**Background**

Builders of wafer inspection and cleaning machines want to buy a single-arm wafer transfer robot and fit it inside their own equipment. It works in clean air. It takes one wafer at a time from a cassette and sets it down at another station.

**Goals**

- Handle wafers of 100 to 300 mm, stored at 10 mm slot pitch, and report which slots are filled.
- Carry 0.5 kg on the hand.
- Lift 300 mm at 250 mm/s and turn 340° at 200°/s, serving stations square to all four sides.
- Reach at least 475 mm from the turning axis to a 300 mm wafer's centre, with a peak radial speed of 700 mm/s.
- Repeat within 0.1 mm in reach and height and 0.05° in turn.
- Keep hold of the wafer if power or the vacuum supply fails.
- Keep particles made inside the robot away from the wafer.

**Constraints**

- Footprint within 260 mm square, sockets included and plugs excluded. The wafer plane is no more than 650 mm above the table at the lowest position.
- With a 300 mm wafer aboard, it turns within a radius of 300 mm.
- Mass at most 26 kg.
- The table offers four M6 bolts from below, on 202 x 168 mm. The robot must be levelled on it.
- Supplies: 24 V 10 A for motion, 24 V 3.15 A for control, and vacuum 80 kPa below atmosphere through 6 mm tube. The host speaks RS-232C or RS-485.
- The machine has two stop loops. Opening either cuts drive power, and the arm must not sink.
- Boards, fuses and vacuum filter are changed from the rear, with the robot bolted down.
- Volume is 300 a year, from a precision machining and sheet-metal shop. It has no budget for moulds or dies and cannot fire ceramics.

**Design reasoning**

**What the arm has to carry, and where**

The worst load is 0.5 kg at full reach. With the load 0.48 m from the axis, that is 4.9 N x 0.48 m = 2.4 N m. I estimate the arm at 2.5 kg, which adds about 4 N m. Roughly 6 N m of tilt therefore runs through shoulder, column and lift. That is small, so stiffness, play and room will decide more than strength.

For the reach I weigh a straight slide against a folding arm. To serve 475 mm and still turn inside 300 mm, a slide needs about 325 mm of travel, and so a slot of that length right under the wafer. Rotary joints need only ring-shaped gaps. I take two links of 130 mm. A fixed 60-tooth pulley at the shoulder drives 30 teeth at the elbow, and 30 fixed teeth there drive 60 at the wrist. The elbow turns twice as far as the shoulder and the hand stays radial, all from one motor.

At 74° each side of folded, the wrist moves 2 x 130 x sin 74° = 250 mm each way. A 300 mm wafer's centre lies 278 mm ahead of the wrist, so the reach is 528 mm. With the wrist drawn about 165 mm behind the axis, wafer edge and hand both turn inside 265 mm.

**Three hundred millimetres of lift under a low wafer plane**

The table's bolts sit 202 mm apart, so the housing becomes 220 mm square. The height stacks up from the stroke: 16 mm base, bumpers, carriage, 300 mm of travel, bumpers again, and a 10 mm top plate at 448 mm. Two millimetres stay free before each bumper.

A size 15 rail runs on each side upright. Each is 400 mm long with one 61 mm block. A second block per rail would need more than the 39 mm left beyond the stroke, so each block takes its share of the tilt alone. Only the right upright is dowelled. The left one is set by running the carriage.

I estimate the moving mass at 10.5 kg with load, or 103 N. On a 16 x 10 ball screw, raising it takes 103 x 0.010 / (2π x 0.9) = 0.18 N m. With friction and acceleration I allow 0.26 N m. A 56 mm stepper beside the screw, belted 1:1, runs at 1,500 rpm for 250 mm/s and should still give about 0.42 N m there. Its 1 N m spring brake holds about 600 N at the screw. At that speed I don't trust stall detection, so the lift also gets an encoder of 80 edges per mm.

**Turning, and where the reach motor lives**

A reach motor fixed to the carriage would have to run whenever the column turns, or the arm would creep in or out. I hang it inside the column instead, which makes the two motions independent. The price is lines that must take 340° of twist. They rise through the turn bearing and lie in one and a half turns of coil inside the tube.

That motor sizes the column. Set 30 mm off centre, its farthest corner lies 53.8 mm from the axis, and a tube of 115 x 2.5 mm leaves 1.2 mm, or 0.7 mm with the motor drawn fully back to tighten its belt. The tube stands on a bolted crossed roller bearing, 35 x 95 x 15, which takes tilt and weight in one ring.

| Axis | Ratio | Rated / peak at joint | Motor speed |
|---|---|---|---|
| Turn | 3.2 x 5 = 16 | 3 / 5.5 N m | 533 rpm |
| Reach | 10 x 2 = 20 | 2.8 / 5 N m | 600 rpm |

The extended arm and load come to about 0.2 kg m². At 3 N m the turn reaches 200°/s (3.5 rad/s) in about 0.23 s. The reach peak gives 5 / 0.26 = 19 N at the wrist when folded, for 1.2 kg of hand and load. The reducer sees half the joint torque, 2.5 of its 5 N m. The 20° dead zone of the turn faces a rear corner, so hand and mapper can both be set square to all four sides.

**Joints that don't rock or shed**

The shoulder uses two sealed angular contact bearings, 30 x 42 x 7, with centres 39 mm apart. Six newton metres puts about 154 N on each, against a rating of 4.5 kN. Ground spacers, the inner one 0.02 mm shorter, set the preload, so it doesn't depend on a fitter's feel. Elbow and wrist each have the same hollow post and a pair of 20 x 32 x 7 bearings. Vacuum passes both through swivels, and the thin mapper cable winds in loose coils.

Rubbing seals would add drag and wear beneath the wafer. I use labyrinths with 0.5 mm gaps and a 1 mm gap round the column. The descending column displaces 0.0104 m² x 0.25 m/s = 2.6 l/s. I estimate that the fan draws 4 l/s through its filter, so air should still enter at every gap. It leaves through a duct under the base.

**The hand between two wafers**

Alumina would be stiffer, but this shop cannot fire it. I mill the blade from aluminium with a conductive PTFE coat and close its vacuum channel with a bonded foil. Over the pad rims it is 3.0 mm thick. In a 10 mm pitch with a 0.775 mm wafer, that leaves 3.1 mm above and below. With 0.5 kg on it, the blade bends about 0.35 mm at the load. The pads cover 440 mm², and at 0.08 N/mm² they hold with 35 N.

The mapping beam sits behind the wrist, clear of the carried wafer. Mapping therefore costs a half turn.

**Making, wiring, assembling**

At 300 a year, and without moulds or dies, I mill and turn the structure from 6061-T6 and anodise it. Covers, lids and tray are laser-cut 5052. Shafts, posts and the ground spacers are 303 stainless, and swivel bushes and cable clamps are acetal. Motors, bearings, rails, screw, belts and valve are bought.

Controller, power and driver boards stand on a tray behind the rear cover; one small sensor board sits in the column and another in the hand. Six lines roll between tray and carriage in a flat woven sleeve that bends no line tighter than 17 mm. Two relays in series, one per stop loop, cut the drivers. The brake is fed through their other poles, so a sinking lift that feeds the drivers' rail cannot hold it open. The vacuum valve vents only while powered, and a check valve shuts the vacuum in if the supply fails.

Lift drive, uprights, carriage and collar are built as groups. Base, lift drive and uprights go together first, then the carriage is lowered in from above, followed by tray, top plate, collar and arm. Each arm belt is laid in its link before the joint is lowered into it, and eccentric idlers then tighten it.

**Check against the brief**

- Wafers of 100 to 300 mm in 10 mm slots: met, with 3.1 mm each side before sag and all pads within a 90 mm circle. The hand ends only 2 mm short of a 300 mm wafer's edge, so the buyer must say how far its neighbours may stand out.
- Payload 0.5 kg: met by the torques above. Grip: missed at peak torque, as PTFE at a friction of about 0.1 holds (35 + 5) x 0.1 = 4 N, and 0.5 kg at 19 / 1.2 = 16 m/s² asks 8 N. The controller must keep a full load under 8 m/s²; grip under acceleration to be tested.
- Lift 300 mm and turn 340°, all four sides: met. Lift speed at full load: to be tested. Turn speed: met by calculation.
- Reach: met, 528 mm for 475. Radial speed: met, 260 mm x 3.14 rad/s = 817 mm/s at the fold, for 700.
- Mapping: met for 300 mm wafers at 475 mm, missed for all smaller ones there. The beam's tips reach 338 mm, so 100 mm wafers must stand with their centres within about 380 mm. Whether the cassettes for smaller wafers can stand nearer, and those for 100 mm leave room for the tips, which are 124 mm apart, is a question for the buyer, to be answered before release.
- Repeatability: to be tested. The reducer's 3 arcmin leaves up to 0.11 mm at the blade, so stations must be approached from one side. Turn and reach have no encoder.
- Wafer held on failure: met for power by the valve's logic. For the vacuum supply it isn't shown; leakage over time to be tested, and a reservoir added if the hold is too short.
- Particles: to be tested with a counter. Once levelling raises the base off the table, the fan's filtered air also escapes from the duct at the other sides, so it needs a soft seal, which isn't in the model yet.
- Footprint: met, 223 x 234 mm of 260. Wafer plane: met, 591 mm of 650, up to 4 mm more after levelling. Turning radius: met, 265 mm of 300.
- Mass: met on an estimate of 23 kg of 26; to be weighed.
- Table bolts, levelling, vacuum inlet and host links: met, by M6 threads on 202 x 168 mm, four M10 screws, a 6 mm union, RS-232C and RS-485. Motion supply: met, as motors and brake take 66 + 19 + 16 + 9 = 110 W, or 4.6 of 10 A before losses, behind an 8 A fuse. Control supply: current to be measured.
- Stop loops: met by the circuit. The brake holds the lift through its belt, so a torn belt would let it sink. Before release, brake and encoder must move from the motor to the screw's foot, where a tear is noticed and the load still held. At their present lengths they take 29 + 13 = 42 mm of the 650 - 595 = 55 mm that the wafer plane has left, and the brake must be slimmer than its 56 mm, as the front cover lies 26 mm from the screw's centre; the load asks under 0.2 N m of it. The drop before the brake bites is to be tested; turn and reach coast, so their stopping times must be measured before delivery, and the machine's guards kept locked that long.
- Rear service: met for the tray's boards, the fuses and the vacuum filter, with two screws, but the plugs must come out first. Missed for the two sensor boards, which are reached by lifting out the collar and by opening the hand. Before release, plug joints in the leads must replace both, with any circuit moved to the controller board; the cores this takes have to be worked out. The model still has both sensor boards, and the brake and encoder on the motor. The fan's filter and the lift belt lie behind the front cover.

One more weak spot is the first arm belt. At peak torque it pulls 5 / 0.0286 = 175 N, and the 15 mm reach belt 5 / 0.0191 = 262 N. Catalogues allow HTD 3M about 11 N per mm of width, or 100 and 165 N. The 9 mm turn belt, at 5.5 / 0.0477 = 115 N, is over its limit too. Before release the reach must be held to 2.8 N m and the turn to 3 N m, or both get stronger belts, and their life needs a test.

design.py (build123d, millimetres) builds the pieces and their assembly, and ends with product, the parts list, where each made piece names the folder of its shop programs. Its other words: bodies: what moves as one, the first standing still; joins: how the copies of a body hold; joints: a tree, each at 0 in the pose drawn; couples: gears, screws, belts and cables; cables: drawn only; order: each copy with the way it comes from, and how far; show: about six seconds of the product at work; stands: false if it is held, hung or bolted down; mounted: what a wall, door or bench holds; slings: cloth or cord fast to two bodies; yearly: how many are made in a year; spec: the ratings, loads, sizes and flows of such a product; turn: leaves its place by turning; drives: what moves each axis; tools: tool points with their payload; unit: two parts of one bought reducer or screw. Part 1 of 5:

FILE: design.py
"""Single-arm wafer transfer robot: lift (Z), turn (T) and reach (R), with a vacuum blade and a mapping head."""
import math
from functools import cache

from build123d import *


# ---- Axes
LINK = 130  # both links
LIFT_STROKE, TURN_RANGE, REACH_ANGLE = 300, 340, 74
HEADING, FOLD = 241, 25
TURN_HOME = 225  # the middle of the range: the dead zone faces a rear corner, so that blade and mapper both reach all four sides

# ---- Housing
WIDTH, CORNER, HEIGHT = 220, 35, 448
BASE_T, BASE_CORNER, TOP_T = 16, 2, 10
SHEET, BEND_R, SEAM = 1.52, 3, 0.6
INSIDE, CEILING = WIDTH / 2 - SHEET, HEIGHT - TOP_T
COVER_GAP, COVER_SCREW_IN = 0.3, 10
COVER_BREAK = 0.3  # the covers' cut edges are broken so far when they are brushed, before anodising
COVER_H = CEILING - BASE_T - 2 * COVER_GAP
COVER_SCREW_Z = (BASE_T + COVER_SCREW_IN, (BASE_T + CEILING) / 2, CEILING - COVER_SCREW_IN)
LEVEL_PITCH, LEVEL_LENGTH = 202, 30
HANDLE_X, HANDLE_PITCH, HANDLE_BAR = 96, 80, 10
HANDLE_R, HANDLE_SWEEP = 18, 65  # each leg turns in so far, and one wide arc joins the two
HANDLE_FOOT_D, HANDLE_FOOT_RIM, HANDLE_FOOT_H = 17, 1.5, 4
HANDLE_THREAD = 9
COLUMN_HOLE = 117
COLUMN_STEP_D, COLUMN_STEP_H = 121, 6  # the column's upper screws sink into this step when the lift runs onto its bumpers
HOLD_DOWN, HOLD_DOWN_DEPTH, HOLD_DOWN_Y = 6, 10, 84  # the table's four bolts go up into the base, each close beside a levelling screw
LEVEL_WASHER = (10.5, 18, 1.6)  # the front cover is drawn 4 mm out to these, its sides are sprung past the top plate, and it lifts off
# The service cover lies over an opening in the rear cover, and is drawn straight back between the levelling screws
OPENING_Z, OPENING_X, OPENING_WING, SERVICE_WING, SERVICE_PLAY = (34, 424), 55, 12, 20, 0.3  # a wing reaches so far along a corner face
BLOCK_L, BLOCK_T, BLOCK_H, BLOCK_PITCH = 28, 8, 16, 18  # cover blocks
UPRIGHT_W, UPRIGHT_T, UPRIGHT_HEAD_W, UPRIGHT_HEAD_H = 90, 16, 124, 24
UPRIGHT_X = INSIDE - UPRIGHT_T / 2
FOOT_SCREW_Y, HEAD_SCREW_Y, DOWEL = 37, 55, 6
# Only the right upright and cheek are dowelled: the left ones are set from them by running the carriage
FOOT_DOWEL, TOP_DOWEL, DOWEL_SLIP = (UPRIGHT_X, -26), (UPRIGHT_X, 26), 6.02
CHANNEL_W, WEB_T = 36, 10
FAN_R, FAN_S, FAN_T, FAN_PITCH, VENT_R, VENT_D, VENTS = 93, 60, 25, 50, 21.5, 11, 10
# Through filter, vents and duct the fan draws 4 l/s; the column, coming down at full speed, displaces 2.6, so air still enters at every gap
DUCT_X, DUCT_Y, DUCT_W, DUCT_H = 53, -45, 78, 8  # the fan's way out, under the base to its rear edge
FILTER_D, FILTER_L, FILTER_FLANGE = 52, 160, 3
BELT_WELL_D, BELT_WELL_DEPTH = 33, 4  # a new lift belt passes under the pulleys here

# ---- Lift
RAIL_L, RAIL_W, RAIL_H, RAIL_PITCH, RAIL_SINK, RAIL_Z = 400, 15, 15, 60, 5.3, 218  # profile rail 15
RUNNER_H, RUNNER_W, RUNNER_L, RUNNER_PITCH, RUNNER_Z = 28, 34, 61.4, 26, 54
RAIL_X = INSIDE - WEB_T
RAIL_HOLES = [RAIL_Z + k * RAIL_PITCH for k in range(-3, 4)]
SCREW_Y, SCREW_SEAT_Z, SCREW_LEAD = -82, 64, 10
NUT_D, NUT_L, NUT_FLANGE_T, NUT_CIRCLE = 28, 57, 10, 38  # DIN 69051 flanged nut
LIFT_CENTRES, LIFT_BELT_ANGLE, LIFT_BELT_Z = 69, 167.6, 24.5
DECK_Z, DECK_T, BOSS_D, CAP_T, CAP_CIRCLE, POST_D = 46, 7, 46, 4, 36, 14
BRACKET_OUTLINE = [(-108, -67), (-68, -106.5), (34, -106.5), (34, -96), (14, -48), (-67, -27)]
BRACKET_POSTS = [(22, -92), (6, -57), (-47, -96), (-52, -42)]
BRACKET_DOWELS = [(-6, -55), (-35, -98)]  # beside the second and third post: they set the screw to the right rail
LIFT_SLIDE = (-1, 3)  # the motor's travel towards the screw
NEMA23, NEMA23_PITCH, NEMA23_L, NEMA17, NEMA17_PITCH, NEMA17_L = 56.4, 47.14, 56, 42.3, 31, 48
BRAKE_D, BRAKE_L, BRAKE_CIRCLE = 56, 29, 48
ENCODER_D, ENCODER_H, ENCODER_CIRCLE, ENCODER_EAR, ENCODER_WHEEL_D, ENCODER_WHEEL_H = 30, 13, 38, 2, 22, 7
ENCODER_TIGHT = 0.03  # off the bore of its push-on wheel
REAR_SHAFT_L = BRAKE_L + 10  # the lift motor's: through the brake into the encoder
NUT_WELL_D, NUT_WELL_H, SCREW_SPACER_H = 32, 5, 5  # room for a KM1 socket, 29.1 across; a spacer brings the lock nut down into it
LIFT_SWITCH_Y, LIFT_SWITCH_Z, SWITCH_PITCH = 32, (107, 120, 418), 19.4  # bottom limit, home, top limit
BUMPER_D, BUMPER_H, BUMPER_POST, FOOT_BUMPER_X, TOP_BUMPER_X = 15, 14, 20, 62.5, 72
TOP_SLEEVE_D, TOP_SLEEVE_H, SLEEVE_GRIP = 23, 5.8, 0.2  # rubber round the top bearing: it steadies the screw's end without forcing it

# ---- Carriage and turn drive
CARRIAGE_Z, CARRIAGE_T = 86, 16
CARRIAGE_TOP = CARRIAGE_Z + CARRIAGE_T
CARRIAGE_OUTLINE = [(-79, -12), (-25, -66), (-25, -103), (25, -103), (25, -66), (79, -12), (79, 49), (104, 74), (74, 104), (37, 67), (19, 67), (8, 56), (-67, 56), (-79, 44)]
CHEEK_T, CHEEK_W, CHEEK_H, CHEEK_SCREW_Y = 12, 40, 54, 12
CHEEK_LIP_H = 4  # the shoulder for the datum side of a size 15 runner
CHEEK_X = RAIL_X - RUNNER_H
CHEEK_MID = CHEEK_X - CHEEK_T / 2
TIE_Z, TIE_W, TIE_H, LEDGE_L = 40, 12, 16, 12
TIE_SCREWS = [(s * (CHEEK_X - CHEEK_T - LEDGE_L / 2), 0) for s in (1, -1)]
RING_BORE, RING_D, RING_H, RING_INNER_CIRCLE, RING_OUTER_CIRCLE, RING_Z = 35, 95, 15, 45, 83, 100  # bolted crossed roller bearing
COUNTER_R, TURN_CENTRES, TURN_IDLER = 71, 34.1, (59, 18.5)
TURN_PIVOT = 200  # from the idler to its eccentric's screw: the belt's path can be set from 1.7 shorter to 2.2 longer than the belt
COUNTER_Z, COUNTER_L, COUNTER_BEARING_Z = 64, 58, (87, 96)
TURN_PULLEY_Z, TURN_BELT_Z, MOTOR_BELT_Z = 72, 78.5, 110
# The turn's and the reach's vanes each cover one whole side of home, so that the switch tells which way home lies
VANE_T, TURN_FLAG_R, TURN_SECTOR, TURN_STOP_R = 2, 31, 180, 42
HOME_ANGLE = 180 - TURN_HOME  # of the vane's edge and the stop pin on the column: at home both stand over the switch, opposite the bumper
FLAG_T, LIFT_FLAG_SCREWS = 1.21, [(-72, 41), (-60, 41)]
ECCENTRIC_HEAD, ECCENTRIC_HEX, ECCENTRIC_THROW, IDLER_SPACER = 4, 11, 2, 2.5

# ---- Column
TUBE_D, TUBE_WALL = 115, 2.5
TUBE_SEAT, TUBE_Z = 110.5, 119
COLLAR_D, COLLAR_Z, COLLAR_TOP = 128, 456, 503
TUBE_SCREWS, TUBE_SCREW_Z = 8, (125, 452)
PEG_D, PEG_H, PEG_R, PEG_ANGLES = 12, 10, 51, (60, 120)  # the first link meets them 12 degrees past its range
PEG_PIN, PEG_PIN_L = 6, 14
COLLAR_BORE, COLLAR_ROOF, COLLAR_FOOT = 96, 495, 446
LIP_D, LIP_H, MAZE_GAP = 64.5, 7, 0.5  # each arm joint is closed by a labyrinth of three such gaps

# ---- Reach drive
HOUSING_Z, HOUSING_TOP, HOUSING_D, HOUSING_CIRCLE, HOUSING_FLANGE_T = 480, 528, 60, 72, 6
HOUSING_LIP, LIP_BORE, SHOULDER_CAP_CIRCLE, CAP_GRIP = 2, 38.5, 51, 0.2  # the housing ends short of its bearings, so that the cap clamps their outer rings against the lip
SHOULDER_TOP = HOUSING_TOP - HOUSING_LIP
SHAFT_Z, SHAFT_TOP, SHAFT_BORE, SHAFT_CIRCLE, KEY_Z = 447, 531.5, 12, 22, 463.5
REACH_CENTRES, REACH_BELT_Z, REACH_SPACER_H = 30, 463, 9
REACH_FLAG_R, REACH_FLAG_Z, REACH_SECTOR, REACH_SWITCH_ANGLE, FLAG_DOWEL_R = 32, 453, 70, 120, 14
REACH_PULLEY_Z = REACH_FLAG_Z + VANE_T
PINION_DROP = 0.5  # the pinion is set so much lower than the pulley: its flange runs clear under the pulley, and its end under the spacer's flange
MOTOR_PLATE_D, MOTOR_PLATE_T, MOTOR_PLATE_R, MOTOR_PLATE_ANGLES = 108.5, 5, 51.2, (80, 157.5, 202.5, 280)
REACH_SLIDE, BELT_WINDOWS = (-0.5, 1.5), [(12, -31), (12, 31)]  # the plate's travel towards the shaft; the belt is guided and plucked through the windows
MOTOR_PLATE_Z = COLLAR_FOOT - MOTOR_PLATE_T
REDUCER_L, REDUCER_CIRCLE, REDUCER_RATIO, REDUCER_SHAFT = 42, 34, 10, 10
PINION_KEY_W, PINION_KEY_L, PINION_KEY_SINK, PINION_KEY_Z = 3, 20, 1.8, 17  # DIN 6885, from the reducer's face
SENSOR_BOARD_X, SENSOR_BOARD_DROP = -32, 8
HANGER_TURN, HANGER_Y, HANGER_T, HANGER_BEND, HANGER_FOOT = -15, -28, 2.28, 2.5, 18  # it hangs under the motor plate, beside the motor
HANGER_LEG_W, HANGER_W, HANGER_Z, HANGER_TOP, HANGER_SCREWS = 20, 58, 318, 380, [(-5, -40), (5, -40)]
HANGER_CLAMP_Z, HANGER_LUG_Z, UNION_Z = 325, 356, 372

# ---- Arm
SHOULDER_R, ELBOW_R, WRIST_R = 40, 38, 36
LINK1_Z, LINK1_TOP, LINK2_Z, LINK2_TOP, HAND_Z, HAND_TOP = 507, 543, 546, 578, 582, 607
LID_T, EDGE = 2.28, 0.5
NECK_D, SHIELD_D, SKIRT_D = 54, 59, 60  # the neck through each lid, the shield under the lid and the skirt over it
FLOOR_T, POCKET_R, JOINT_POCKET_R = 5, 31, 33  # a belt passes between the shield and the joint's pocket
GUIDE_L, GUIDE_GAP, GUIDE_T, GUIDE_FROM_SMALL = 26, 9, 2, 59  # two ribs keep tube and cable from the belt
HUB_D, HUB_Z, HUB_T, HUB_R, HUB_ANGLES = 74, 529.5, 6, 34, (90, 135, 180, 225, 270)
POST_SEAT, POST_FLANGE, POST_CIRCLE, POST_STEP, POST_H, POST_BORE, POST_TOP_CIRCLE = 4, 40, 30, 19, 45, 11, 15.5
SPACER_H, SPIGOT_D, FLANGE_CIRCLE = 10, 38, 48
BEARING_TOP = POST_STEP + 2 * 7 + SPACER_H
PRELOAD = 0.02  # each inner spacer is ground so much shorter than its outer spacer, as a matched pair: about 200 N on a pair, back to back
OUTLET_Z, SWIVEL_D, SWIVEL_L, BARB_L, BUSH_L = (573.4, 602.4), 6.5, 24, 4, 16  # the vacuum swivels of elbow and wrist
MAPPER_CABLE, MAPPER_CABLE_Y = 1.6, 4.1  # beside each swivel
UNION_D, UNION_L = 8, 28  # in the column, where the arm's tube comes apart
ELBOW_SEAT_Z, WRIST_SEAT_Z = LINK1_Z + POST_SEAT, LINK2_Z + POST_SEAT
ARM_BELT_Z, IDLER_FROM_SMALL, IDLER_Y = 12, 50, 21.7  # above the post's seat
LINK1_LID_SCREWS = [(x, s * y) for x, y in ((22, 35.3), (104, 34.2)) for s in (1, -1)]  # all clear of the second link's end
LINK2_LID_SCREWS = [(x, s * y) for x, y in ((-22, 25), (28, 33.2), (108, 32.2)) for s in (1, -1)]

# ---- Hand, from the wrist's axis
HAND_W, HAND_FRONT, HAND_REAR, HAND_FRONT_R, HAND_REAR_R = 62, 126, -40, 8, 20
HAND_LID_SCREWS = [(x, s * y) for x, y in ((-28, 20.5), (45, 26.5), (110, 26.5)) for s in (1, -1)]
HEAD_W, HEAD_D, HEAD_Z, HEAD_TOP, HEAD_R, TIP_Y, TIP_L = 136, 29, 582, 602, 20, 62, 19
HEAD_SCREW_Z, HEAD_DOWEL_Z, HEAD_SCREW_PITCH, HEAD_SLOT_X, TIP_Z = 597.5, 590, 18, -18, 592
HEAD_PORT_D, HEAD_PORT_Z, SLEEVE_BORE = 12, 593.5, 10  # the sleeve passes a 3-way JST PH plug, 9 over its corners, beside the other tip's lead
LEAD_SLIT = 2  # from each tip's thread to the underside: the lead is laid in through it, with its plug on
HAND_BOARD, HAND_BOARD_RISE = (52, 8.5), 3.5
HEAD_LID_SCREWS = [(-7.5, y) for y in (-48, -18, 18, 48)]
BLADE_TOP, BLADE_T, FOIL_T = 591, 2.34, 0.46
BLADE_Z = BLADE_TOP - BLADE_T - FOIL_T
BLADE_ROOT, BLADE_NECK, BLADE_FLARE, BLADE_W, BLADE_TIP, PRONG_W, FORK_X = 92, 44, (190, 244), 70, 293, 9, 235
BLADE_SCREWS = [(x, y) for x in (100, 117) for y in (-14, 14)]
BLADE_DOWELS = [(96, -7), (119.5, 7)]  # the blade goes on one way up only
PORT_X, PADS = 109, [(224, 0), (279, -30.5), (279, 30.5)]
CLAMP_H, CLAMP_PORT_Z = 13.5, 7

# ---- Electrics behind the rear cover
TRAY_Y, TRAY_LEFT, TRAY_RIGHT, TRAY_TOP, TRAY_FOOT, TRAY_EDGE = 72, -107, 38, 434, 20, 16
TRAY_FOOT_SCREWS, TRAY_STAY_Z = [(-60, 85), (20, 85)], (200, 385)
TRAY_STAY_L, PANEL_POST_L = 30, 27
TRAY_SLOT = (-15, 275, 42, 20)  # x, z, width, height
TRAY_PORTS, PORT_D = [(-86, 422), (-89, 170)], 16
BOARD_Y, BOARD_T = TRAY_Y + 8, 1.6
PANEL_X, PANEL_Z, PANEL_W, PANEL_H, PANEL_T, PANEL_Y = -40, 97, 66, 112, 2.28, BOARD_Y + PANEL_POST_L
PANEL_SCREWS = [(x, y) for x in (-28, 28) for y in (-50, 50)]
PANEL_PARTS = {"power": (12, -31), "inlet": (-15, -31), "rs232": (0, -3), "stop": (19, 25), "gauge": (-12, 27)}
VALVE_AT, FILTER_AT, CLIP_PITCH = (18, 62), (18, 112), 20
P_CLIP_D, P_CLIP_T, P_CLIP_LEG = 8, 1.2, 12
P_CLIPS = [(-65, -72, 34), (-86.3, -26, 0), (-86.3, 17, 0)]  # x, y and turn, under the top plate
LOOP_X, LOOP_CLAMP_Z, CARRIAGE_CLAMP_Z, CABLE_PITCH, CLAMP_PITCH = -15, 222, 44, 6.5, 46
LOOP_CABLES = (3, 4, 4, 4, 2, 4)  # turn switch, reach motor, vacuum, column signals, earth, turn motor
LANES = [(k - (len(LOOP_CABLES) - 1) / 2) * CABLE_PITCH for k in range(len(LOOP_CABLES))]
CLAMP_SQUEEZE, CLAMP_W = 0.3, 8
# The loop rolls in a flat woven sleeve with a pod for each line, which keeps them side by side; its two clamps stand in one plane
POD_WALL, POD_PLAY, LOOP_W, LOOP_R, LOOP_TAB = 0.4, 0.2, 38, 20, 10
LOOP_ENDS = (CARRIAGE_CLAMP_Z - LOOP_TAB / 2, LOOP_CLAMP_Z - LOOP_TAB / 2)
LOOP_Z, PODS = LOOP_ENDS[0] - LOOP_R, [POD_WALL + (d + POD_PLAY) / 2 for d in LOOP_CABLES]
BOARDS = {"motion": (108, 104), "power": (36, 154), "driver": (70, 42), "sensor": (26, 44)}
BOARD_AT = {"motion": [(-21, 211)], "power": [(-57, 342)], "driver": [(-1, z) for z in (308, 353, 398)]}
BOARD_HOLES = {name: [(i * (w / 2 - 4), j * (h / 2 - 4)) for i in (-1, 1) for j in (-1, 1)] for name, (w, h) in BOARDS.items()} | {"sensor": [(0, -18), (0, 18)]}
SOCKETS = {
    "motion": {"control": (36, -45), "rs232": (21, -45), "stop": (3, -45), "gauge": (-14, -45), "valve": (-27, -45), "fan": (-38, -45), "power board": (48, 24),
               "bottom switch": (48, -22), "home switch": (48, -12), "top switch": (48, -2), "encoder": (48, 9), "driver 1": (34, 45), "driver 2": (12, 45), "driver 3": (-10, 45), "column": (-27, 45), "turn switch": (-38, 45)},
    "power": {"drive": (0, -68), "motion board": (13.5, -57), "brake": (-8, 60), "driver 1": (6, 20), "driver 2": (6, 31), "driver 3": (6, 42)},
    "driver": {"supply": (28.5, 0), "motor": (-29, 0), "signals": (17, -16.5)},
    "sensor": {"column": (0, -10), "switch": (0, 2), "mapper": (0, 10)},
}

# ---- Earth: a screw on the base, and a lead across every joint up to the hand; the lugs' seats are left bare
EARTH_SCREW_AT, EARTH_WASHER = (-40, WIDTH / 2, BASE_T / 2), (4.3, 8, 1)
LUG_T, LUG_L, LUG_BARREL_D, LUG_BOSS_D, LUG_BOSS_TOP = 0.8, 10.5, 3.6, 7, 11
BASE_LUG, TRAY_LUG, TIE_LUG, TIE_LUG_TURN, LINK1_LUG, LINK2_LUG, HAND_LUG = (-66, 58), (-66, 250), (25, 0), 166, (46, -7), (84, -7), (45, -11.5)
ARM_EARTH = 1  # the lead in the arm, laid along the mapper's cable

# ---- Teeth
TURN_TEETH, MOTOR_TEETH, REACH_TEETH, ARM_TEETH, LIFT_TEETH = (100, 20), (64, 20), (40, 20), (60, 30), 24
HALF_TOOTH = 180 / ARM_TEETH[1]  # the arm's belts have an odd number of teeth, so a tooth of each small pulley stands over its dowel, and a groove of each big one
BELTS = {3: (0.381, 1.28, 0.8), 2: (0.254, 0.75, 0.38)}  # HTD 3M and GT2: land under the pitch line, groove depth, back over the pitch line
IDLER_BORE, IDLER_D, IDLER_W = 10, 19, 10

# ---- ISO metric threads: pitch, clearance hole, counterbore
METRIC = {2.5: (0.45, 2.9, 5), 3: (0.5, 3.4, 6.5), 4: (0.7, 4.5, 8), 5: (0.8, 5.5, 9.5), 6: (1, 6.6, 11), 10: (1.5, 11, 18)}
PLAY, TIGHT = 0.04, 0.02  # off each pilot, and off each hole that takes a press fit
PIN, PIN_L, SMALL_PIN, SMALL_PIN_L, SLIP = 3, 8, 2.5, 6, 0.02  # the arm's dowels, and what a hole that slips over one has more
LOW, HIGH = (Align.CENTER, Align.CENTER, Align.MIN), (Align.CENTER, Align.CENTER, Align.MAX)
UP, DOWN = (0, 0, 1), (0, 0, -1)


def polar(r, angle, x=0, y=0):
    return x + r * math.cos(math.radians(angle)), y + r * math.sin(math.radians(angle))


def ring_of(r, count, start=0, x=0, y=0):
    return [polar(r, start + 360 * k / count, x, y) for k in range(count)]


def square_of(pitch, x=0, y=0, turn=0):
    return ring_of(pitch / math.sqrt(2), 4, 45 + turn, x, y)


def facing(point, way):
    """A place on a face that looks along way."""
    return Location(Plane(origin=point, z_dir=way))


def on_top(points, z):
    return [Location((x, y, z)) for x, y in points]


def beneath(points, z):
    return [Location((x, y, z), (180, 0, 0)) for x, y in points]


def radial(r, z, count):
    return [facing((*polar(r, 360 * k / count), z), (*polar(1, 360 * k / count), 0)) for k in range(count)]


def drilled(places, d, depth):
    with Locations(*places):
        Cylinder(d / 2, depth, align=HIGH, mode=Mode.SUBTRACT)


def tapped(places, m, depth):
    """Blind threads, drilled three pitches deeper."""
    drilled(places, m, depth)
    drilled(places, round(m - METRIC[m][0] + 0.001, 1), depth + 3 * METRIC[m][0])


def cleared(places, m, depth, sink=0):
    drilled(places, METRIC[m][1], depth)
    if sink:
        drilled(places, METRIC[m][2], sink)


def countersunk(places, m, depth):
    """For ISO 10642 heads."""
    drilled(places, METRIC[m][1], depth)
    with Locations(*places):
        Cone(m / 2, 1.12 * m, 0.62 * m, align=HIGH, mode=Mode.SUBTRACT)


def seat(place, d, depth, lead=0.4):
    """A bore with a lead-in."""
    drilled([place], d, depth)
    with Locations(place):
        Cone(d / 2, d / 2 + lead, lead, align=HIGH, mode=Mode.SUBTRACT)


def slot_ends(points, travel, angle=0):
    return [[polar(way, angle, x, y) for way in travel] for x, y in points]


def slotted(slots, width, z, depth):
    with BuildSketch(Plane.XY.offset(z), mode=Mode.PRIVATE) as sketch:
        for a, b in slots:
            SlotCenterPoint((Vector(a) + Vector(b)) / 2, b, width)
    extrude(sketch.sketch, -depth, mode=Mode.SUBTRACT)


def corners(profile):
    """Radius and height of a turned profile's corners; it is given as (diameter, height) or (diameter, height, chamfer)."""
    points, out = [Vector(p[0] / 2, p[1]) for p in profile], []
    for k, (p, given) in enumerate(zip(points, profile)):
        near = points[k - 1], points[(k + 1) % len(points)]
        out += [p + (q - p).normalized() * given[2] for q in near] if len(given) > 2 else [p]
    return [(p.X, p.Y) for p in out]


def half_section(profile):
    return Face(Wire.make_polygon([(r, 0, z) for r, z in corners(profile)]))


def sleeve(bore, outside, height, edge=0.3):
    return [(bore, 0, edge), (outside, 0, edge), (outside, height, edge), (bore, height, edge)]


def pitch_r(teeth, pitch=3):
    return teeth * pitch / (2 * math.pi)


def tip_d(teeth, pitch=3):
    return 2 * (pitch_r(teeth, pitch) - BELTS[pitch][0])


def grooves(teeth, z, pitch=3, start=0):
    """The round-bottomed grooves of a toothed pulley."""
    with BuildSketch(Plane.XY.offset(z), mode=Mode.PRIVATE) as sketch:
        with PolarLocations(tip_d(teeth, pitch) / 2 - BELTS[pitch][1] + 2, teeth, start):
            SlotOverall(4, pitch * 2 / 3)
    return sketch.sketch


def link_outline(r1, r2, z=0):
    """Two round ends a link's length apart, and their tangents."""
    lean = math.degrees(math.acos((r1 - r2) / LINK))
    a, b = polar(r1, lean), polar(r2, lean, LINK)
    with BuildSketch(Plane.XY.offset(z), mode=Mode.PRIVATE) as sketch:
        with BuildLine():
            ThreePointArc(a, (-r1, 0), (a[0], -a[1]))
            Line((a[0], -a[1]), (b[0], -b[1]))
            ThreePointArc((b[0], -b[1]), (LINK + r2, 0), b)
            Line(b, a)
        make_face()
    return sketch.sketch


def bent_section(points, t, r):
    """A sheet's section: its outer face runs through points, and every bend turns left with the inner radius r."""
    points = [Vector(p) for p in points]
    lefts = [(b - a).normalized().rotate(Axis.Z, 90) for a, b in zip(points, points[1:])]
    inner = [p + (m + n) * (t / (1 + m.dot(n))) for p, m, n in zip(points, lefts[:1] + lefts, lefts + lefts[-1:])]
    with BuildSketch(mode=Mode.PRIVATE) as sketch:
        with BuildLine():
            FilletPolyline(*points, radius=r + t)
            FilletPolyline(*inner, radius=r)
            Line(points[0], inner[0])
            Line(points[-1], inner[-1])
        make_face()
    return sketch.sketch


LIFT_MOTOR = polar(LIFT_CENTRES, LIFT_BELT_ANGLE, 0, SCREW_Y)
FAN_AT, COUNTER_AT, TURN_MOTOR = polar(FAN_R, -45), polar(COUNTER_R, 45), polar(COUNTER_R + TURN_CENTRES, 45)
TURN_IDLER_AT = polar(TURN_IDLER[1], 135, *polar(TURN_IDLER[0], 45))
BLOCK_SCREWS = [(i * BLOCK_PITCH / 2, j * (INSIDE - BLOCK_T / 2)) for j in (-1, 1) for i in (-1, 1)]
HANDLE_FEET = [(i * HANDLE_X, j * HANDLE_PITCH / 2) for i in (-1, 1) for j in (-1, 1)]
HOLD_DOWNS = [(i * LEVEL_PITCH / 2, j * HOLD_DOWN_Y) for i in (-1, 1) for j in (-1, 1)]
CHEEK_SCREWS = [(i * CHEEK_MID, j * CHEEK_SCREW_Y) for i in (-1, 1) for j in (-1, 1)]
NUT_SCREWS = ring_of(NUT_CIRCLE / 2, 4, 45, 0, SCREW_Y)
KEEPER_SCREWS = ring_of(12, 2, 135, *COUNTER_AT)
P_CLIP_SCREWS = [polar(P_CLIP_LEG, turn, x, y) for x, y, turn in P_CLIPS]
FLANGE_SCREWS = ring_of(FLANGE_CIRCLE / 2, 6, 30)
POST_TOP_SCREWS = ring_of(POST_TOP_CIRCLE / 2, 4, 45)
HOUSING_DOWEL, SHAFT_DOWEL, HUB_DOWEL = polar(HOUSING_CIRCLE / 2, 30), (SHAFT_CIRCLE / 2, 0), polar(HUB_R, 157.5)
POST_DOWEL, POST_TOP_DOWEL, NECK_DOWEL = (POST_CIRCLE / 2, 0), (POST_TOP_CIRCLE / 2, 0), (FLANGE_CIRCLE / 2, 0)
LIFT_MOTOR_SLOTS = slot_ends(square_of(NEMA23_PITCH, *LIFT_MOTOR, 45), LIFT_SLIDE, LIFT_BELT_ANGLE + 180)
IDLERS1 = [(LINK - IDLER_FROM_SMALL, s * IDLER_Y) for s in (-1, 1)]
IDLERS2 = [(IDLER_FROM_SMALL, s * IDLER_Y) for s in (-1, 1)]


def over_uprights(y):
    return [(i * UPRIGHT_X, j * y) for i in (-1, 1) for j in (-1, 1)]


def pivots(idlers):
    """Where the eccentrics' screws stand."""
    return [(x + ECCENTRIC_THROW, y) for x, y in idlers]


# ==== Housing


def make_base_plate():
    with BuildPart() as plate:
        with BuildSketch():
            Rectangle(WIDTH, WIDTH)
            chamfer(vertices(), BASE_CORNER)
        extrude(amount=BASE_T)
        drilled(on_top(square_of(LEVEL_PITCH), BASE_T), 10, BASE_T)
        with BuildSketch():
            with Locations(FAN_AT):
                Circle(VENT_R + VENT_D / 2 + 2)
            SlotCenterPoint((DUCT_X, WIDTH / 2), (DUCT_X, DUCT_Y), DUCT_W)
        extrude(amount=DUCT_H, mode=Mode.SUBTRACT)
        drilled(on_top([(0, SCREW_Y), LIFT_MOTOR], BASE_T), BELT_WELL_D, BELT_WELL_DEPTH)
        drilled(on_top([FOOT_DOWEL, *BRACKET_DOWELS], BASE_T), DOWEL - TIGHT, BASE_T)
        drilled(on_top(ring_of(VENT_R, VENTS, 0, *FAN_AT), BASE_T), VENT_D, BASE_T)
        cleared(beneath(over_uprights(FOOT_SCREW_Y) + BRACKET_POSTS, 0), 5, BASE_T, 6)
        tapped(beneath(HOLD_DOWNS, 0), HOLD_DOWN, HOLD_DOWN_DEPTH)
        tapped(on_top([*BLOCK_SCREWS, BASE_LUG], BASE_T), 3, 6)
        tapped([facing(EARTH_SCREW_AT, (0, 1, 0))], 4, 11)
        tapped(on_top(square_of(FAN_PITCH, *FAN_AT, 45) + ring_of(FOOT_BUMPER_X, 2) + TRAY_FOOT_SCREWS, BASE_T), 4, 11.2)
    return plate.part


def make_top_plate():
    with BuildPart() as plate:
        with BuildSketch():
            Rectangle(WIDTH, WIDTH)
            chamfer(vertices(), CORNER)
            fillet(vertices(), BEND_R + SHEET)
            Circle(COLUMN_HOLE / 2, mode=Mode.SUBTRACT)
        extrude(amount=TOP_T)
        drilled(on_top([(0, 0)], TOP_T), COLUMN_STEP_D, COLUMN_STEP_H)
        chamfer(plate.edges().group_by(Axis.Z)[-1], 1)
        cleared(on_top(over_uprights(HEAD_SCREW_Y), TOP_T), 5, TOP_T, 6.5)
        cleared(beneath(HANDLE_FEET, 0), 5, TOP_T, 5.5)
        seat(beneath([(0, SCREW_Y)], 0)[0], TOP_SLEEVE_D, TOP_SLEEVE_H)
        drilled(beneath([(0, SCREW_Y)], 0), 14, 6.8)
        drilled(beneath([TOP_DOWEL], 0), DOWEL_SLIP, 7)
        tapped(beneath(BLOCK_SCREWS, 0), 3, 5.5)
        tapped(beneath(P_CLIP_SCREWS, 0), 4, 6.2)
    return plate.part


@cache
def make_upright():
    """The right one; x = 0 is its outer face."""
    tall = CEILING - BASE_T
    with BuildPart() as upright:
        with BuildSketch(Plane.YZ):
            Rectangle(UPRIGHT_W, tall, align=(Align.CENTER, Align.MIN))
            with Locations((0, tall)):
                Rectangle(UPRIGHT_HEAD_W, UPRIGHT_HEAD_H, align=(Align.CENTER, Align.MAX))
            fillet([v for v in vertices() if abs(v.X) < UPRIGHT_HEAD_W / 2 - 1 and v.Y > 1], 8)
            with Locations(*[(TRAY_STAY_L - TRAY_Y, z - BASE_T) for z in TRAY_STAY_Z]):  # seats for the tray's stays
                RectangleRounded(20, 26, 7, align=(Align.MAX, Align.CENTER), mode=Mode.SUBTRACT)
        extrude(amount=-UPRIGHT_T)
        with Locations((-WEB_T - 1, 0, 0)):
            Box(UPRIGHT_T, CHANNEL_W, tall, align=(Align.MAX, Align.CENTER, Align.MIN), mode=Mode.SUBTRACT)
        with Locations((-WEB_T, 0, 0)):  # the rail's seat, with a shoulder to align it
            Box(UPRIGHT_T, RAIL_W + 0.3, tall, align=(Align.MAX, Align.CENTER, Align.MIN), mode=Mode.SUBTRACT)
        drilled([facing((-WEB_T, 0, z - BASE_T), (-1, 0, 0)) for z in RAIL_HOLES], 4, WEB_T)
        drilled([facing((-WEB_T, 0, z - BASE_T), (-1, 0, 0)) for z in COVER_SCREW_Z], 3, WEB_T)
        tapped([facing((-UPRIGHT_T, -LIFT_SWITCH_Y + s * SWITCH_PITCH / 2, z - BASE_T), (-1, 0, 0)) for z in LIFT_SWITCH_Z for s in (-1, 1)], 3, 5)
        for place, m, depth in upright_ends():
            (tapped if m in METRIC else drilled)([place], m, depth)
    return upright.part


def upright_ends():
    """Threads and dowel holes in the upright's edges."""
    tall, mid = CEILING - BASE_T, -UPRIGHT_T / 2
    return ([(facing((mid, s * FOOT_SCREW_Y, 0), DOWN), 5, 12) for s in (-1, 1)] + [(facing((mid, FOOT_DOWEL[1], 0), DOWN), DOWEL_SLIP, 9)]
            + [(facing((mid, s * HEAD_SCREW_Y, tall), UP), 5, 14) for s in (-1, 1)] + [(facing((mid, TOP_DOWEL[1], tall), UP), DOWEL - TIGHT, 11)]
            + [(facing((mid, TRAY_STAY_L - TRAY_Y, z - BASE_T), (0, -1, 0)), 4, 9.5) for z in TRAY_STAY_Z])


COVER_PATH = [(-WIDTH / 2, -SEAM / 2), (-WIDTH / 2, CORNER - WIDTH / 2), (CORNER - WIDTH / 2, -WIDTH / 2), (WIDTH / 2 - CORNER, -WIDTH / 2), (WIDTH / 2, CORNER - WIDTH / 2), (WIDTH / 2, -SEAM / 2)]
COVER_HOLES, COVER_HOLE_D = [z - BASE_T - COVER_GAP for z in COVER_SCREW_Z], 3.8
COVER_WINDOW = (-PANEL_X, PANEL_Z - BASE_T - COVER_GAP, PANEL_W - 6, PANEL_H - 22)


def cut_edges(sheet):
    """Where a sheet's two sides meet its cut faces, which are one thickness wide."""
    rims = [edge for face in sheet.faces() if 2 * face.area < SHEET * sum(e.length for e in face.edges()) for edge in face.edges()]
    return [edge for edge in rims if rims.count(edge) == 1]


def cover_holes():
    drilled([facing((0, -WIDTH / 2, z), (0, -1, 0)) for z in COVER_HOLES[::2]], COVER_HOLE_D, SHEET)
    drilled([facing((s * WIDTH / 2, 0, z), (s, 0, 0)) for z in COVER_HOLES for s in (-1, 1)], COVER_HOLE_D, SHEET)


def make_front_cover():
    with BuildPart() as cover:
        extrude(bent_section(COVER_PATH, SHEET, BEND_R), COVER_H, dir=UP)
        chamfer(cut_edges(cover), COVER_BREAK)
        cover_holes()
    return cover.part


OPENING = [z - BASE_T - COVER_GAP for z in OPENING_Z]
SERVICE_X, SERVICE_Y = WIDTH / 2 - CORNER + SHEET * math.tan(math.radians(22.5)) + SERVICE_PLAY, WIDTH / 2 + SHEET


def make_rear_cover():
    """Boards, fuses, valve and filter are reached through its opening, which runs on round one bend to free the outer screws."""
    edge = polar(OPENING_WING, 45, *COVER_PATH[3])
    inner, outside = polar(2 * SHEET, 135, *edge), -WIDTH / 2 - 1
    with BuildPart() as cover:
        extrude(bent_section(COVER_PATH, SHEET, BEND_R), COVER_H, dir=UP)
        with BuildSketch(Plane.XY.offset(OPENING[0])):
            Polygon((-OPENING_X, outside), (edge[0], outside), polar(1, -45, *edge), inner, (-OPENING_X, inner[1]), align=None)
        extrude(amount=OPENING[1] - OPENING[0], mode=Mode.SUBTRACT)
        chamfer(cut_edges(cover), COVER_BREAK)
        cover_holes()
    return cover.part


def make_service_cover():
    half = [(SERVICE_X, -SERVICE_Y), polar(SERVICE_WING, 45, SERVICE_X, -SERVICE_Y)]
    x, z, w, h = COVER_WINDOW
    with BuildPart() as cover:
        extrude(bent_section([(-u, v) for u, v in half[::-1]] + half, SHEET, BEND_R), COVER_H, dir=UP)
        with BuildSketch(Plane.XZ.offset(SERVICE_Y)):
            with Locations((x, z)):
                RectangleRounded(w, h, 3)
        extrude(amount=-SHEET, mode=Mode.SUBTRACT)
        chamfer(cut_edges(cover), COVER_BREAK)
        drilled([facing((0, -SERVICE_Y, high), (0, -1, 0)) for high in COVER_HOLES[::2]], COVER_HOLE_D, SHEET)
    return cover.part


@cache
def make_cover_block():
    with BuildPart() as block:
        Box(BLOCK_L, BLOCK_T, BLOCK_H, align=LOW)
        cleared(on_top(ring_of(BLOCK_PITCH / 2, 2), BLOCK_H), 3, BLOCK_H)
        drilled([facing((0, -BLOCK_T / 2, COVER_SCREW_IN), (0, -1, 0))], 3, BLOCK_T)
    return block.part


# ==== Lift and carriage


def make_lift_bracket():
    """Carries the lift motor and the ball screw's fixed bearings, on four posts over the belt."""
    deck, top = DECK_Z - BASE_T, SCREW_SEAT_Z - BASE_T
    with BuildPart() as bracket:
        with BuildSketch(Plane.XY.offset(deck)):
            Polygon(*BRACKET_OUTLINE, align=None)
            fillet(vertices(), 5)
        extrude(amount=-DECK_T)
        with BuildSketch():
            with Locations(*BRACKET_POSTS[::3]):
                Circle(POST_D / 2)
            for post, dowel in zip(BRACKET_POSTS[1:], BRACKET_DOWELS):
                SlotCenterPoint((Vector(post) + Vector(dowel)) / 2, dowel, POST_D)
        extrude(amount=deck - DECK_T)
        with Locations((0, SCREW_Y, deck)):
            Cylinder(BOSS_D / 2, top - deck - 0.2, align=LOW)
        seat(Location((0, SCREW_Y, top - 0.2)), 28, 15.8)
        drilled(on_top([(0, SCREW_Y)], deck + 5), 24, 5 + DECK_T)
        drilled(beneath([(0, SCREW_Y)], deck - DECK_T), NUT_WELL_D, NUT_WELL_H)
        slotted(slot_ends([LIFT_MOTOR], LIFT_SLIDE, LIFT_BELT_ANGLE + 180), 38.5, deck, DECK_T)
        slotted(LIFT_MOTOR_SLOTS, METRIC[4][1], deck, DECK_T)
        drilled(beneath(BRACKET_DOWELS, 0), DOWEL_SLIP, 9)
        tapped(on_top(ring_of(CAP_CIRCLE / 2, 4, 0, 0, SCREW_Y), top - 0.2), 3, 7)
        tapped(beneath(BRACKET_POSTS, 0), 5, 12)
    return bracket.part


BEARING_CAP = sleeve(24, BOSS_D, CAP_T)


def make_bearing_cap():
    with BuildPart() as cap:
        revolve(half_section(BEARING_CAP), Axis.Z)
        countersunk(on_top(ring_of(CAP_CIRCLE / 2, 4), CAP_T), 3, CAP_T)
    return cap.part


def make_carriage_plate():
    top = CARRIAGE_T
    with BuildPart() as plate:
        with BuildSketch():
            Polygon(*CARRIAGE_OUTLINE, align=None)
            fillet(vertices(), 7)
        extrude(amount=top)
        seat(Location((0, 0, top)), RING_D, CARRIAGE_TOP - RING_Z)
        drilled(on_top([(0, 0)], top), 72, top)
        drilled(on_top(ring_of(RING_OUTER_CIRCLE / 2, 8, 22.5), top), 4, top)
        drilled(on_top([(0, SCREW_Y)], top), NUT_D + 0.6, top)
        cleared(on_top(NUT_SCREWS, top), 5, top)  # the nut finds its own place, and is screwed fast when the rails stand
        seat(Location((*COUNTER_AT, top)), 19, CARRIAGE_TOP - COUNTER_BEARING_Z[0])
        drilled(on_top([COUNTER_AT], top), 15, top)
        drilled(on_top([TURN_MOTOR], top), 25, top)
        drilled(on_top(square_of(NEMA17_PITCH, *TURN_MOTOR, 45), top), 5.2, top)  # oversize: the motor slides to tighten its belt
        cleared(on_top(CHEEK_SCREWS, top), 5, top, 8)
        drilled(on_top([(CHEEK_MID, 0)], top), DOWEL - TIGHT, top)
        tapped(on_top(ring_of(TOP_BUMPER_X, 2), top), 4, 9.5)
        tapped(on_top(KEEPER_SCREWS + LIFT_FLAG_SCREWS, top), 3, 7)
        tapped(beneath([polar(ECCENTRIC_THROW, TURN_PIVOT, *TURN_IDLER_AT)], 0), 3, 9.5)
    return plate.part


LEDGE_H, LEDGE_SCREW = TIE_Z - CARRIAGE_Z + CHEEK_H, (-CHEEK_T - LEDGE_L / 2, 0)


@cache
def make_cheek():
    """The right one; x = 0 seats on the rail's runner, z = 0 under the carriage plate."""
    with BuildPart() as cheek:
        Box(CHEEK_T, CHEEK_W, CHEEK_H, align=(Align.MAX, Align.CENTER, Align.MAX))
        with Locations((0, RUNNER_W / 2, 0)):  # this lip is pushed against the runner, and sets the column upright
            Box(CHEEK_LIP_H, (CHEEK_W - RUNNER_W) / 2, CHEEK_H, align=(Align.MIN, Align.MIN, Align.MAX))
        cleared([facing((-CHEEK_T, y, z), (-1, 0, 0)) for y, z in square_of(RUNNER_PITCH, 0, RUNNER_Z - CARRIAGE_Z)], 4, CHEEK_T, 4.2)
        with Locations((-CHEEK_T, 0, -CHEEK_H)):  # the tie bar lies on this ledge
            Box(LEDGE_L, TIE_W, LEDGE_H, align=(Align.MAX, Align.CENTER, Align.MIN))
        drilled(beneath([LEDGE_SCREW], -CHEEK_H), 4, LEDGE_H)
        tapped(on_top([(-CHEEK_T / 2, s * CHEEK_SCREW_Y) for s in (-1, 1)], 0), 5, 9.5)
        drilled(on_top([(-CHEEK_T / 2, 0)], 0), DOWEL_SLIP, 9)
    return cheek.part


TIE_CLAMP_HOLES = [facing((LOOP_X + s * CLAMP_PITCH / 2, TIE_W / 2, CARRIAGE_CLAMP_Z - TIE_Z), (0, 1, 0)) for s in (-1, 1)]


def make_tie_bar():
    half = CHEEK_X - CHEEK_T - 0.5
    with BuildPart() as bar:
        Box(2 * half, TIE_W, TIE_H, align=LOW)
        cleared(on_top(TIE_SCREWS, TIE_H), 4, TIE_H)
        tapped(on_top(ring_of(SWITCH_PITCH / 2, 2, 0, -TURN_FLAG_R), TIE_H), 3, 5)
        tapped(on_top([(TURN_STOP_R, 0)], TIE_H), 4, 7.5)
        tapped(on_top([TIE_LUG], TIE_H), 3, 6)
        drilled(TIE_CLAMP_HOLES, 3, TIE_W)
    return bar.part


@cache
def make_cable_clamp():
    """Lies on y = 0, with a notch for each line of the rolling loop."""
    with BuildPart() as clamp:
        with BuildSketch():
            Rectangle(CLAMP_PITCH + 10, 7, align=(Align.CENTER, Align.MIN))
            for x, d in zip(LANES, LOOP_CABLES):
                with Locations((x, 0)):
                    SlotOverall(2 * (d - CLAMP_SQUEEZE), d, rotation=90, mode=Mode.SUBTRACT)
        extrude(amount=CLAMP_W / 2, both=True)
        drilled([facing((s * CLAMP_PITCH / 2, 7, 0), (0, 1, 0)) for s in (-1, 1)], 3.4, 7)
    return clamp.part


FLAG_BEND = 1.5
LIFT_FLAG = (-85, -55, 15, 15)  # left and right ends, foot, vane height


def make_lift_flag():
    left, right, foot, high = LIFT_FLAG
    y = LIFT_SWITCH_Y - FLAG_T / 2
    with BuildPart() as flag:
        extrude(Plane.YZ.offset(left) * bent_section([(y, high), (y, 0), (y + foot, 0)], FLAG_T, FLAG_BEND), right - left, dir=(1, 0, 0))
        with Locations((left, y, 0)):  # only the vane's upper part reaches into the switches
            Box(7, foot, 6, align=Align.MIN, mode=Mode.SUBTRACT)
        drilled(on_top(LIFT_FLAG_SCREWS, FLAG_T), 3.4, FLAG_T)
    return flag.part


def vane(r, drop):
    return [(2 * r - VANE_T, 0), (2 * r + VANE_T, 0), (2 * r + VANE_T, -drop), (2 * r - VANE_T, -drop)]


TURN_FLAG_BORE, TURN_FLAG_DROP = 34, 8
TURN_FLAG_SCREWS = [polar(RING_INNER_CIRCLE / 2, a) for a in (45, 135)]


def make_turn_flag():
    """Hangs under z = 0; the edge on +x is home."""
    with BuildPart() as flag:
        revolve(half_section([(TURN_FLAG_BORE, 0), (2 * TURN_FLAG_R, 0), (2 * TURN_FLAG_R, -VANE_T), (TURN_FLAG_BORE, -VANE_T)]), Axis.Z, TURN_SECTOR)
        revolve(half_section(vane(TURN_FLAG_R, TURN_FLAG_DROP)), Axis.Z, TURN_SECTOR)
        countersunk(beneath(TURN_FLAG_SCREWS, -VANE_T), 3, VANE_T)
    return flag.part


COUNTERSHAFT = [(0, 0), (8, 0, 0.4), (8, 21.5), (11, 21.5), (11, COUNTER_BEARING_Z[0] - COUNTER_Z), (8, COUNTER_BEARING_Z[0] - COUNTER_Z), (8, COUNTER_L, 0.4), (0, COUNTER_L)]
COUNTER_FLATS = ((0, 9), (COUNTER_L - 8, COUNTER_L))


def make_countershaft():
    with BuildPart() as shaft:
        revolve(half_section(COUNTERSHAFT), Axis.Z)
        for low, high in COUNTER_FLATS:
            with Locations((3.5, 0, low)):
                Box(2, 8, high - low, align=(Align.MIN, Align.CENTER, Align.MIN), mode=Mode.SUBTRACT)
    return shaft.part


ECCENTRIC_STUD = IDLER_W + 0.05  # so that the screw clamps the stud, not the bearings
ECCENTRIC_H = ECCENTRIC_STUD + ECCENTRIC_HEAD
ECCENTRIC = [(0, 0), (IDLER_BORE - 0.01, 0, 0.3), (IDLER_BORE - 0.01, ECCENTRIC_STUD), (12.5, ECCENTRIC_STUD), (12.5, ECCENTRIC_H), (0, ECCENTRIC_H)]


@cache
def make_eccentric():
    """Turned about its screw with a box spanner, it presses the idler on the belt; the key for the screw goes down the spanner."""
    with BuildPart() as stud:
        revolve(half_section(ECCENTRIC), Axis.Z)
        with BuildSketch():
            RegularPolygon(ECCENTRIC_HEX / 2, 6, major_radius=False)
        extrude(amount=ECCENTRIC_H, mode=Mode.INTERSECT)
        drilled(on_top([(ECCENTRIC_THROW, 0)], ECCENTRIC_H), 3.2, ECCENTRIC_H)
    return stud.part


TURN_PULLEY_H = RING_Z - TURN_PULLEY_Z
TURN_PULLEY = [(26, 0, 2), (99, 0, 0.3), (99, 1.3), (tip_d(TURN_TEETH[0]), 1.3), (tip_d(TURN_TEETH[0]), 11.6), (56, 11.6), (56, TURN_PULLEY_H), (RING_BORE - PLAY, TURN_PULLEY_H),
               (RING_BORE - PLAY, TURN_PULLEY_H + 3, 0.5), (26, TURN_PULLEY_H + 3, 0.5)]


def make_turn_pulley():
    with BuildPart() as pulley:
        revolve(half_section(TURN_PULLEY), Axis.Z)
        extrude(grooves(TURN_TEETH[0], 1.3), 10.3, mode=Mode.SUBTRACT)
        cleared(beneath(ring_of(RING_INNER_CIRCLE / 2, 4, 45), 0), 4, TURN_PULLEY_H, 9)
        tapped([Rot(0, 0, HOME_ANGLE) * at for at in beneath(TURN_FLAG_SCREWS, 0)], 3, 7)
        drilled(beneath([polar(TURN_STOP_R, HOME_ANGLE)], 0), 5 - TIGHT, 11.6)
    return pulley.part


# ==== Column

RING_TOP, PLATE_WEB = RING_Z + RING_H, 8
TURNING_PLATE = [(26, -3, 0.5), (RING_BORE - PLAY, -3, 0.5), (RING_BORE - PLAY, 0), (56, 0), (56, 1), (TUBE_D, 1, 0.5), (TUBE_D, TUBE_Z - RING_TOP), (TUBE_SEAT - PLAY, TUBE_Z - RING_TOP),
                 (TUBE_SEAT - PLAY, 15, 0.8), (COLLAR_BORE, 15, 0.5), (COLLAR_BORE, PLATE_WEB), (26, PLATE_WEB, 2)]


def make_turning_plate():
    with BuildPart() as plate:
        revolve(half_section(TURNING_PLATE), Axis.Z)
        cleared(on_top(ring_of(RING_INNER_CIRCLE / 2, 8), PLATE_WEB), 4, PLATE_WEB)
        drilled(radial(TUBE_D / 2, TUBE_SCREW_Z[0] - RING_TOP, TUBE_SCREWS), 3, 12)
    return plate.part

TUBE_L, TUBE_BORE = COLLAR_Z - TUBE_Z, TUBE_D - 2 * TUBE_WALL
COLUMN_TUBE = [(TUBE_SEAT, 0, 0.4), (TUBE_D, 0), (TUBE_D, TUBE_L), (TUBE_SEAT, TUBE_L, 0.4), (TUBE_SEAT, TUBE_L - 12), (TUBE_BORE, TUBE_L - 12), (TUBE_BORE, 12), (TUBE_SEAT, 12)]


def make_column_tube():
    with BuildPart() as tube:
        revolve(half_section(COLUMN_TUBE), Axis.Z)
        for z in TUBE_SCREW_Z:
            drilled(radial(TUBE_D / 2, z - TUBE_Z, TUBE_SCREWS), 3.4, 4)
    return tube.part


COLLAR_H, ROOF, SPIGOT_L = COLLAR_TOP - COLLAR_Z, COLLAR_ROOF - COLLAR_Z, COLLAR_Z - COLLAR_FOOT
COLLAR = [(COLLAR_BORE, -SPIGOT_L, 0.5), (TUBE_SEAT - PLAY, -SPIGOT_L, 0.6), (TUBE_SEAT - PLAY, 0), (COLLAR_D, 0, 0.5), (COLLAR_D, COLLAR_H, 1), (LIP_D, COLLAR_H),
          (LIP_D, COLLAR_H + LIP_H, 0.3), (HOUSING_D, COLLAR_H + LIP_H, 0.3), (HOUSING_D, ROOF, 0.4), (COLLAR_BORE, ROOF)]
PEGS = [polar(PEG_R, a) for a in PEG_ANGLES]
MOTOR_PLATE_SCREWS = [polar(MOTOR_PLATE_R, a) for a in MOTOR_PLATE_ANGLES]


def make_collar():
    with BuildPart() as collar:
        revolve(half_section(COLLAR), Axis.Z)
        cleared(on_top(ring_of(HOUSING_CIRCLE / 2, 6), COLLAR_H), 3, COLLAR_H - ROOF, 3.3)
        drilled(on_top(PEGS, COLLAR_H), PEG_PIN - TIGHT, PEG_PIN_L / 2 + 0.5)
        tapped(beneath(MOTOR_PLATE_SCREWS, -SPIGOT_L), 3, 6)
        drilled(beneath([HOUSING_DOWEL], ROOF), PIN + SLIP, PIN_L / 2 + 0.5)
        drilled(radial(TUBE_D / 2, TUBE_SCREW_Z[1] - COLLAR_Z, TUBE_SCREWS), 3, 12)
    return collar.part


PEG_BORE, PEG_DEPTH = PEG_PIN - 0.1, PEG_PIN_L / 2 + 0.5
STOP_PEG = [(PEG_BORE, 0), (PEG_D, 0, 0.3), (PEG_D, PEG_H, 1), (0, PEG_H), (0, PEG_DEPTH), (PEG_BORE, PEG_DEPTH)]


@cache
def make_stop_peg():
    with BuildPart() as peg:
        revolve(half_section(STOP_PEG), Axis.Z)
    return peg.part


HOUSING_H, HOUSING_SEAT, BIG_TIP, SMALL_TIP = HOUSING_TOP - HOUSING_Z, COLLAR_ROOF - HOUSING_Z, tip_d(ARM_TEETH[0]), tip_d(ARM_TEETH[1])
TOOTH_FACE = 10
SHOULDER_SEAT = 42 - TIGHT
SHOULDER_HOUSING = [(SHOULDER_SEAT, CAP_GRIP, 0.4), (HOUSING_D, CAP_GRIP, 0.5), (HOUSING_D, HOUSING_SEAT - HOUSING_FLANGE_T), (82, HOUSING_SEAT - HOUSING_FLANGE_T, 0.5), (82, HOUSING_SEAT, 0.5),
                    (HOUSING_D - PLAY, HOUSING_SEAT), (HOUSING_D - PLAY, HOUSING_H - TOOTH_FACE, 0.4), (BIG_TIP, HOUSING_H - TOOTH_FACE), (BIG_TIP, HOUSING_H), (LIP_BORE, HOUSING_H, 0.4),
                    (LIP_BORE, HOUSING_H - HOUSING_LIP), (SHOULDER_SEAT, HOUSING_H - HOUSING_LIP)]
SHOULDER_CAP_SCREWS = ring_of(SHOULDER_CAP_CIRCLE / 2, 4, 45)


def make_shoulder_housing():
    """Holds both of the shoulder's bearings in one bore; its top is the pulley that the first belt rolls round."""
    with BuildPart() as housing:
        revolve(half_section(SHOULDER_HOUSING), Axis.Z)
        extrude(grooves(ARM_TEETH[0], HOUSING_H - TOOTH_FACE), TOOTH_FACE, mode=Mode.SUBTRACT)
        drilled(on_top(ring_of(HOUSING_CIRCLE / 2, 6), HOUSING_SEAT), 3, HOUSING_FLANGE_T)
        drilled(on_top([HOUSING_DOWEL], HOUSING_SEAT), PIN - TIGHT, HOUSING_FLANGE_T)
        tapped(beneath(SHOULDER_CAP_SCREWS, CAP_GRIP), 3, 7)
    return housing.part


SHOULDER_SPAN = SHOULDER_TOP - HOUSING_Z - 2 * 7
SHOULDER_SPACER_H = SHOULDER_SPAN - PRELOAD
SHOULDER_SPACER, SHOULDER_OUTER_SPACER = sleeve(30.1, 33.5, SHOULDER_SPACER_H), sleeve(38, 41.9, SHOULDER_SPAN)
SHOULDER_CAP = sleeve(LIP_BORE, HOUSING_D, CAP_T)


def make_shoulder_spacer():
    with BuildPart() as spacer:
        revolve(half_section(SHOULDER_SPACER), Axis.Z)
    return spacer.part


def make_shoulder_outer_spacer():
    with BuildPart() as spacer:
        revolve(half_section(SHOULDER_OUTER_SPACER), Axis.Z)
    return spacer.part


def make_shoulder_cap():
    with BuildPart() as cap:
        revolve(half_section(SHOULDER_CAP), Axis.Z)
        countersunk(on_top(SHOULDER_CAP_SCREWS, CAP_T), 3, CAP_T)
    return cap.part


SHAFT_H, SHAFT_HEAD, SHAFT_THREAD = SHAFT_TOP - SHAFT_Z, 33.5, 8
SHOULDER_SHAFT = [(SHAFT_BORE, 0, 1), (20, 0, 0.8), (20, HOUSING_Z + 0.5 - SHAFT_Z), (30, HOUSING_Z + 0.5 - SHAFT_Z, 0.5), (30, SHOULDER_TOP - SHAFT_Z), (SHAFT_HEAD - PLAY, SHOULDER_TOP - SHAFT_Z),
                  (SHAFT_HEAD - PLAY, SHAFT_H, 0.4), (SHAFT_BORE, SHAFT_H, 0.8)]
KEY_W, KEY_L = 4, 12  # a DIN 6885 key, two sizes down for the hollow shaft


def make_shoulder_shaft():
    with BuildPart() as shaft:
        revolve(half_section(SHOULDER_SHAFT), Axis.Z)
        with BuildSketch(Plane.YZ.offset(10)):
            with Locations((0, KEY_Z - SHAFT_Z)):
                SlotOverall(KEY_L, KEY_W, rotation=90)
        extrude(amount=-2.5, mode=Mode.SUBTRACT)
        tapped(on_top(ring_of(SHAFT_CIRCLE / 2, 4, 45), SHAFT_H), 4, 7.2)
        drilled(on_top([SHAFT_DOWEL], SHAFT_H), PIN - TIGHT, PIN_L / 2 + 0.5)
    return shaft.part


REACH_SPACER = [(20.05, 0, 0.3), (40, 0, 0.3), (40, 1.5, 0.3), (33.5, 1.5), (33.5, REACH_SPACER_H, 0.3), (20.05, REACH_SPACER_H, 0.3)]


def make_reach_spacer():
    """Brings the belt down, close to the reducer's bearing; its flange is the belt's upper guide."""
    with BuildPart() as spacer:
        revolve(half_section(REACH_SPACER), Axis.Z)
    return spacer.part


REACH_PULLEY_H = HOUSING_Z - REACH_SPACER_H - REACH_PULLEY_Z
REACH_PULLEY = [(20.02, 0, 0.4), (tip_d(REACH_TEETH[0]), 0), (tip_d(REACH_TEETH[0]), REACH_PULLEY_H), (20.02, REACH_PULLEY_H, 0.4)]


def make_reach_pulley():
    with BuildPart() as pulley:
        revolve(half_section(REACH_PULLEY), Axis.Z)
        extrude(grooves(REACH_TEETH[0], 0), REACH_PULLEY_H, mode=Mode.SUBTRACT)
        Box(11.8, KEY_W, REACH_PULLEY_H, align=(Align.MIN, Align.CENTER, Align.MIN), mode=Mode.SUBTRACT)
        drilled(beneath([(0, -FLAG_DOWEL_R)], 0), SMALL_PIN - TIGHT, SMALL_PIN_L - 1)
    return pulley.part


REACH_FLAG_RING, REACH_FLAG_DROP = 34, 6


def make_reach_flag():
    """A ring dowelled under the reach pulley, with a sector that carries the vane; the edge on +x is home."""
    with BuildPart() as flag:
        with BuildSketch():
            Circle(REACH_FLAG_R + VANE_T / 2)
            Polygon((0, 0), polar(2 * REACH_FLAG_R, 0), polar(2 * REACH_FLAG_R, REACH_SECTOR), align=None, mode=Mode.INTERSECT)
            Circle(REACH_FLAG_RING / 2)
            fillet([v for v in vertices() if v.Y > -0.01 and v.X > 0 and abs(math.hypot(v.X, v.Y) - REACH_FLAG_RING / 2) < 0.01], 3.5)
        extrude(amount=VANE_T)
        revolve(half_section(vane(REACH_FLAG_R, REACH_FLAG_DROP)), Axis.Z, REACH_SECTOR)
        drilled(on_top([(0, 0)], VANE_T), 20.1, VANE_T)
        drilled(on_top([polar(FLAG_DOWEL_R, REACH_SECTOR / 2)], VANE_T), SMALL_PIN + SLIP, VANE_T)
    return flag.part


REDUCER_SCREWS = ring_of(REDUCER_CIRCLE / 2, 4, 45, REACH_CENTRES)
SENSOR_POSTS = [(SENSOR_BOARD_X + x, y) for x, y in BOARD_HOLES["sensor"]]
REACH_SWITCH_AT, MOTOR_PLATE_SLOTS = polar(REACH_FLAG_R, REACH_SWITCH_ANGLE), slot_ends(MOTOR_PLATE_SCREWS, REACH_SLIDE)
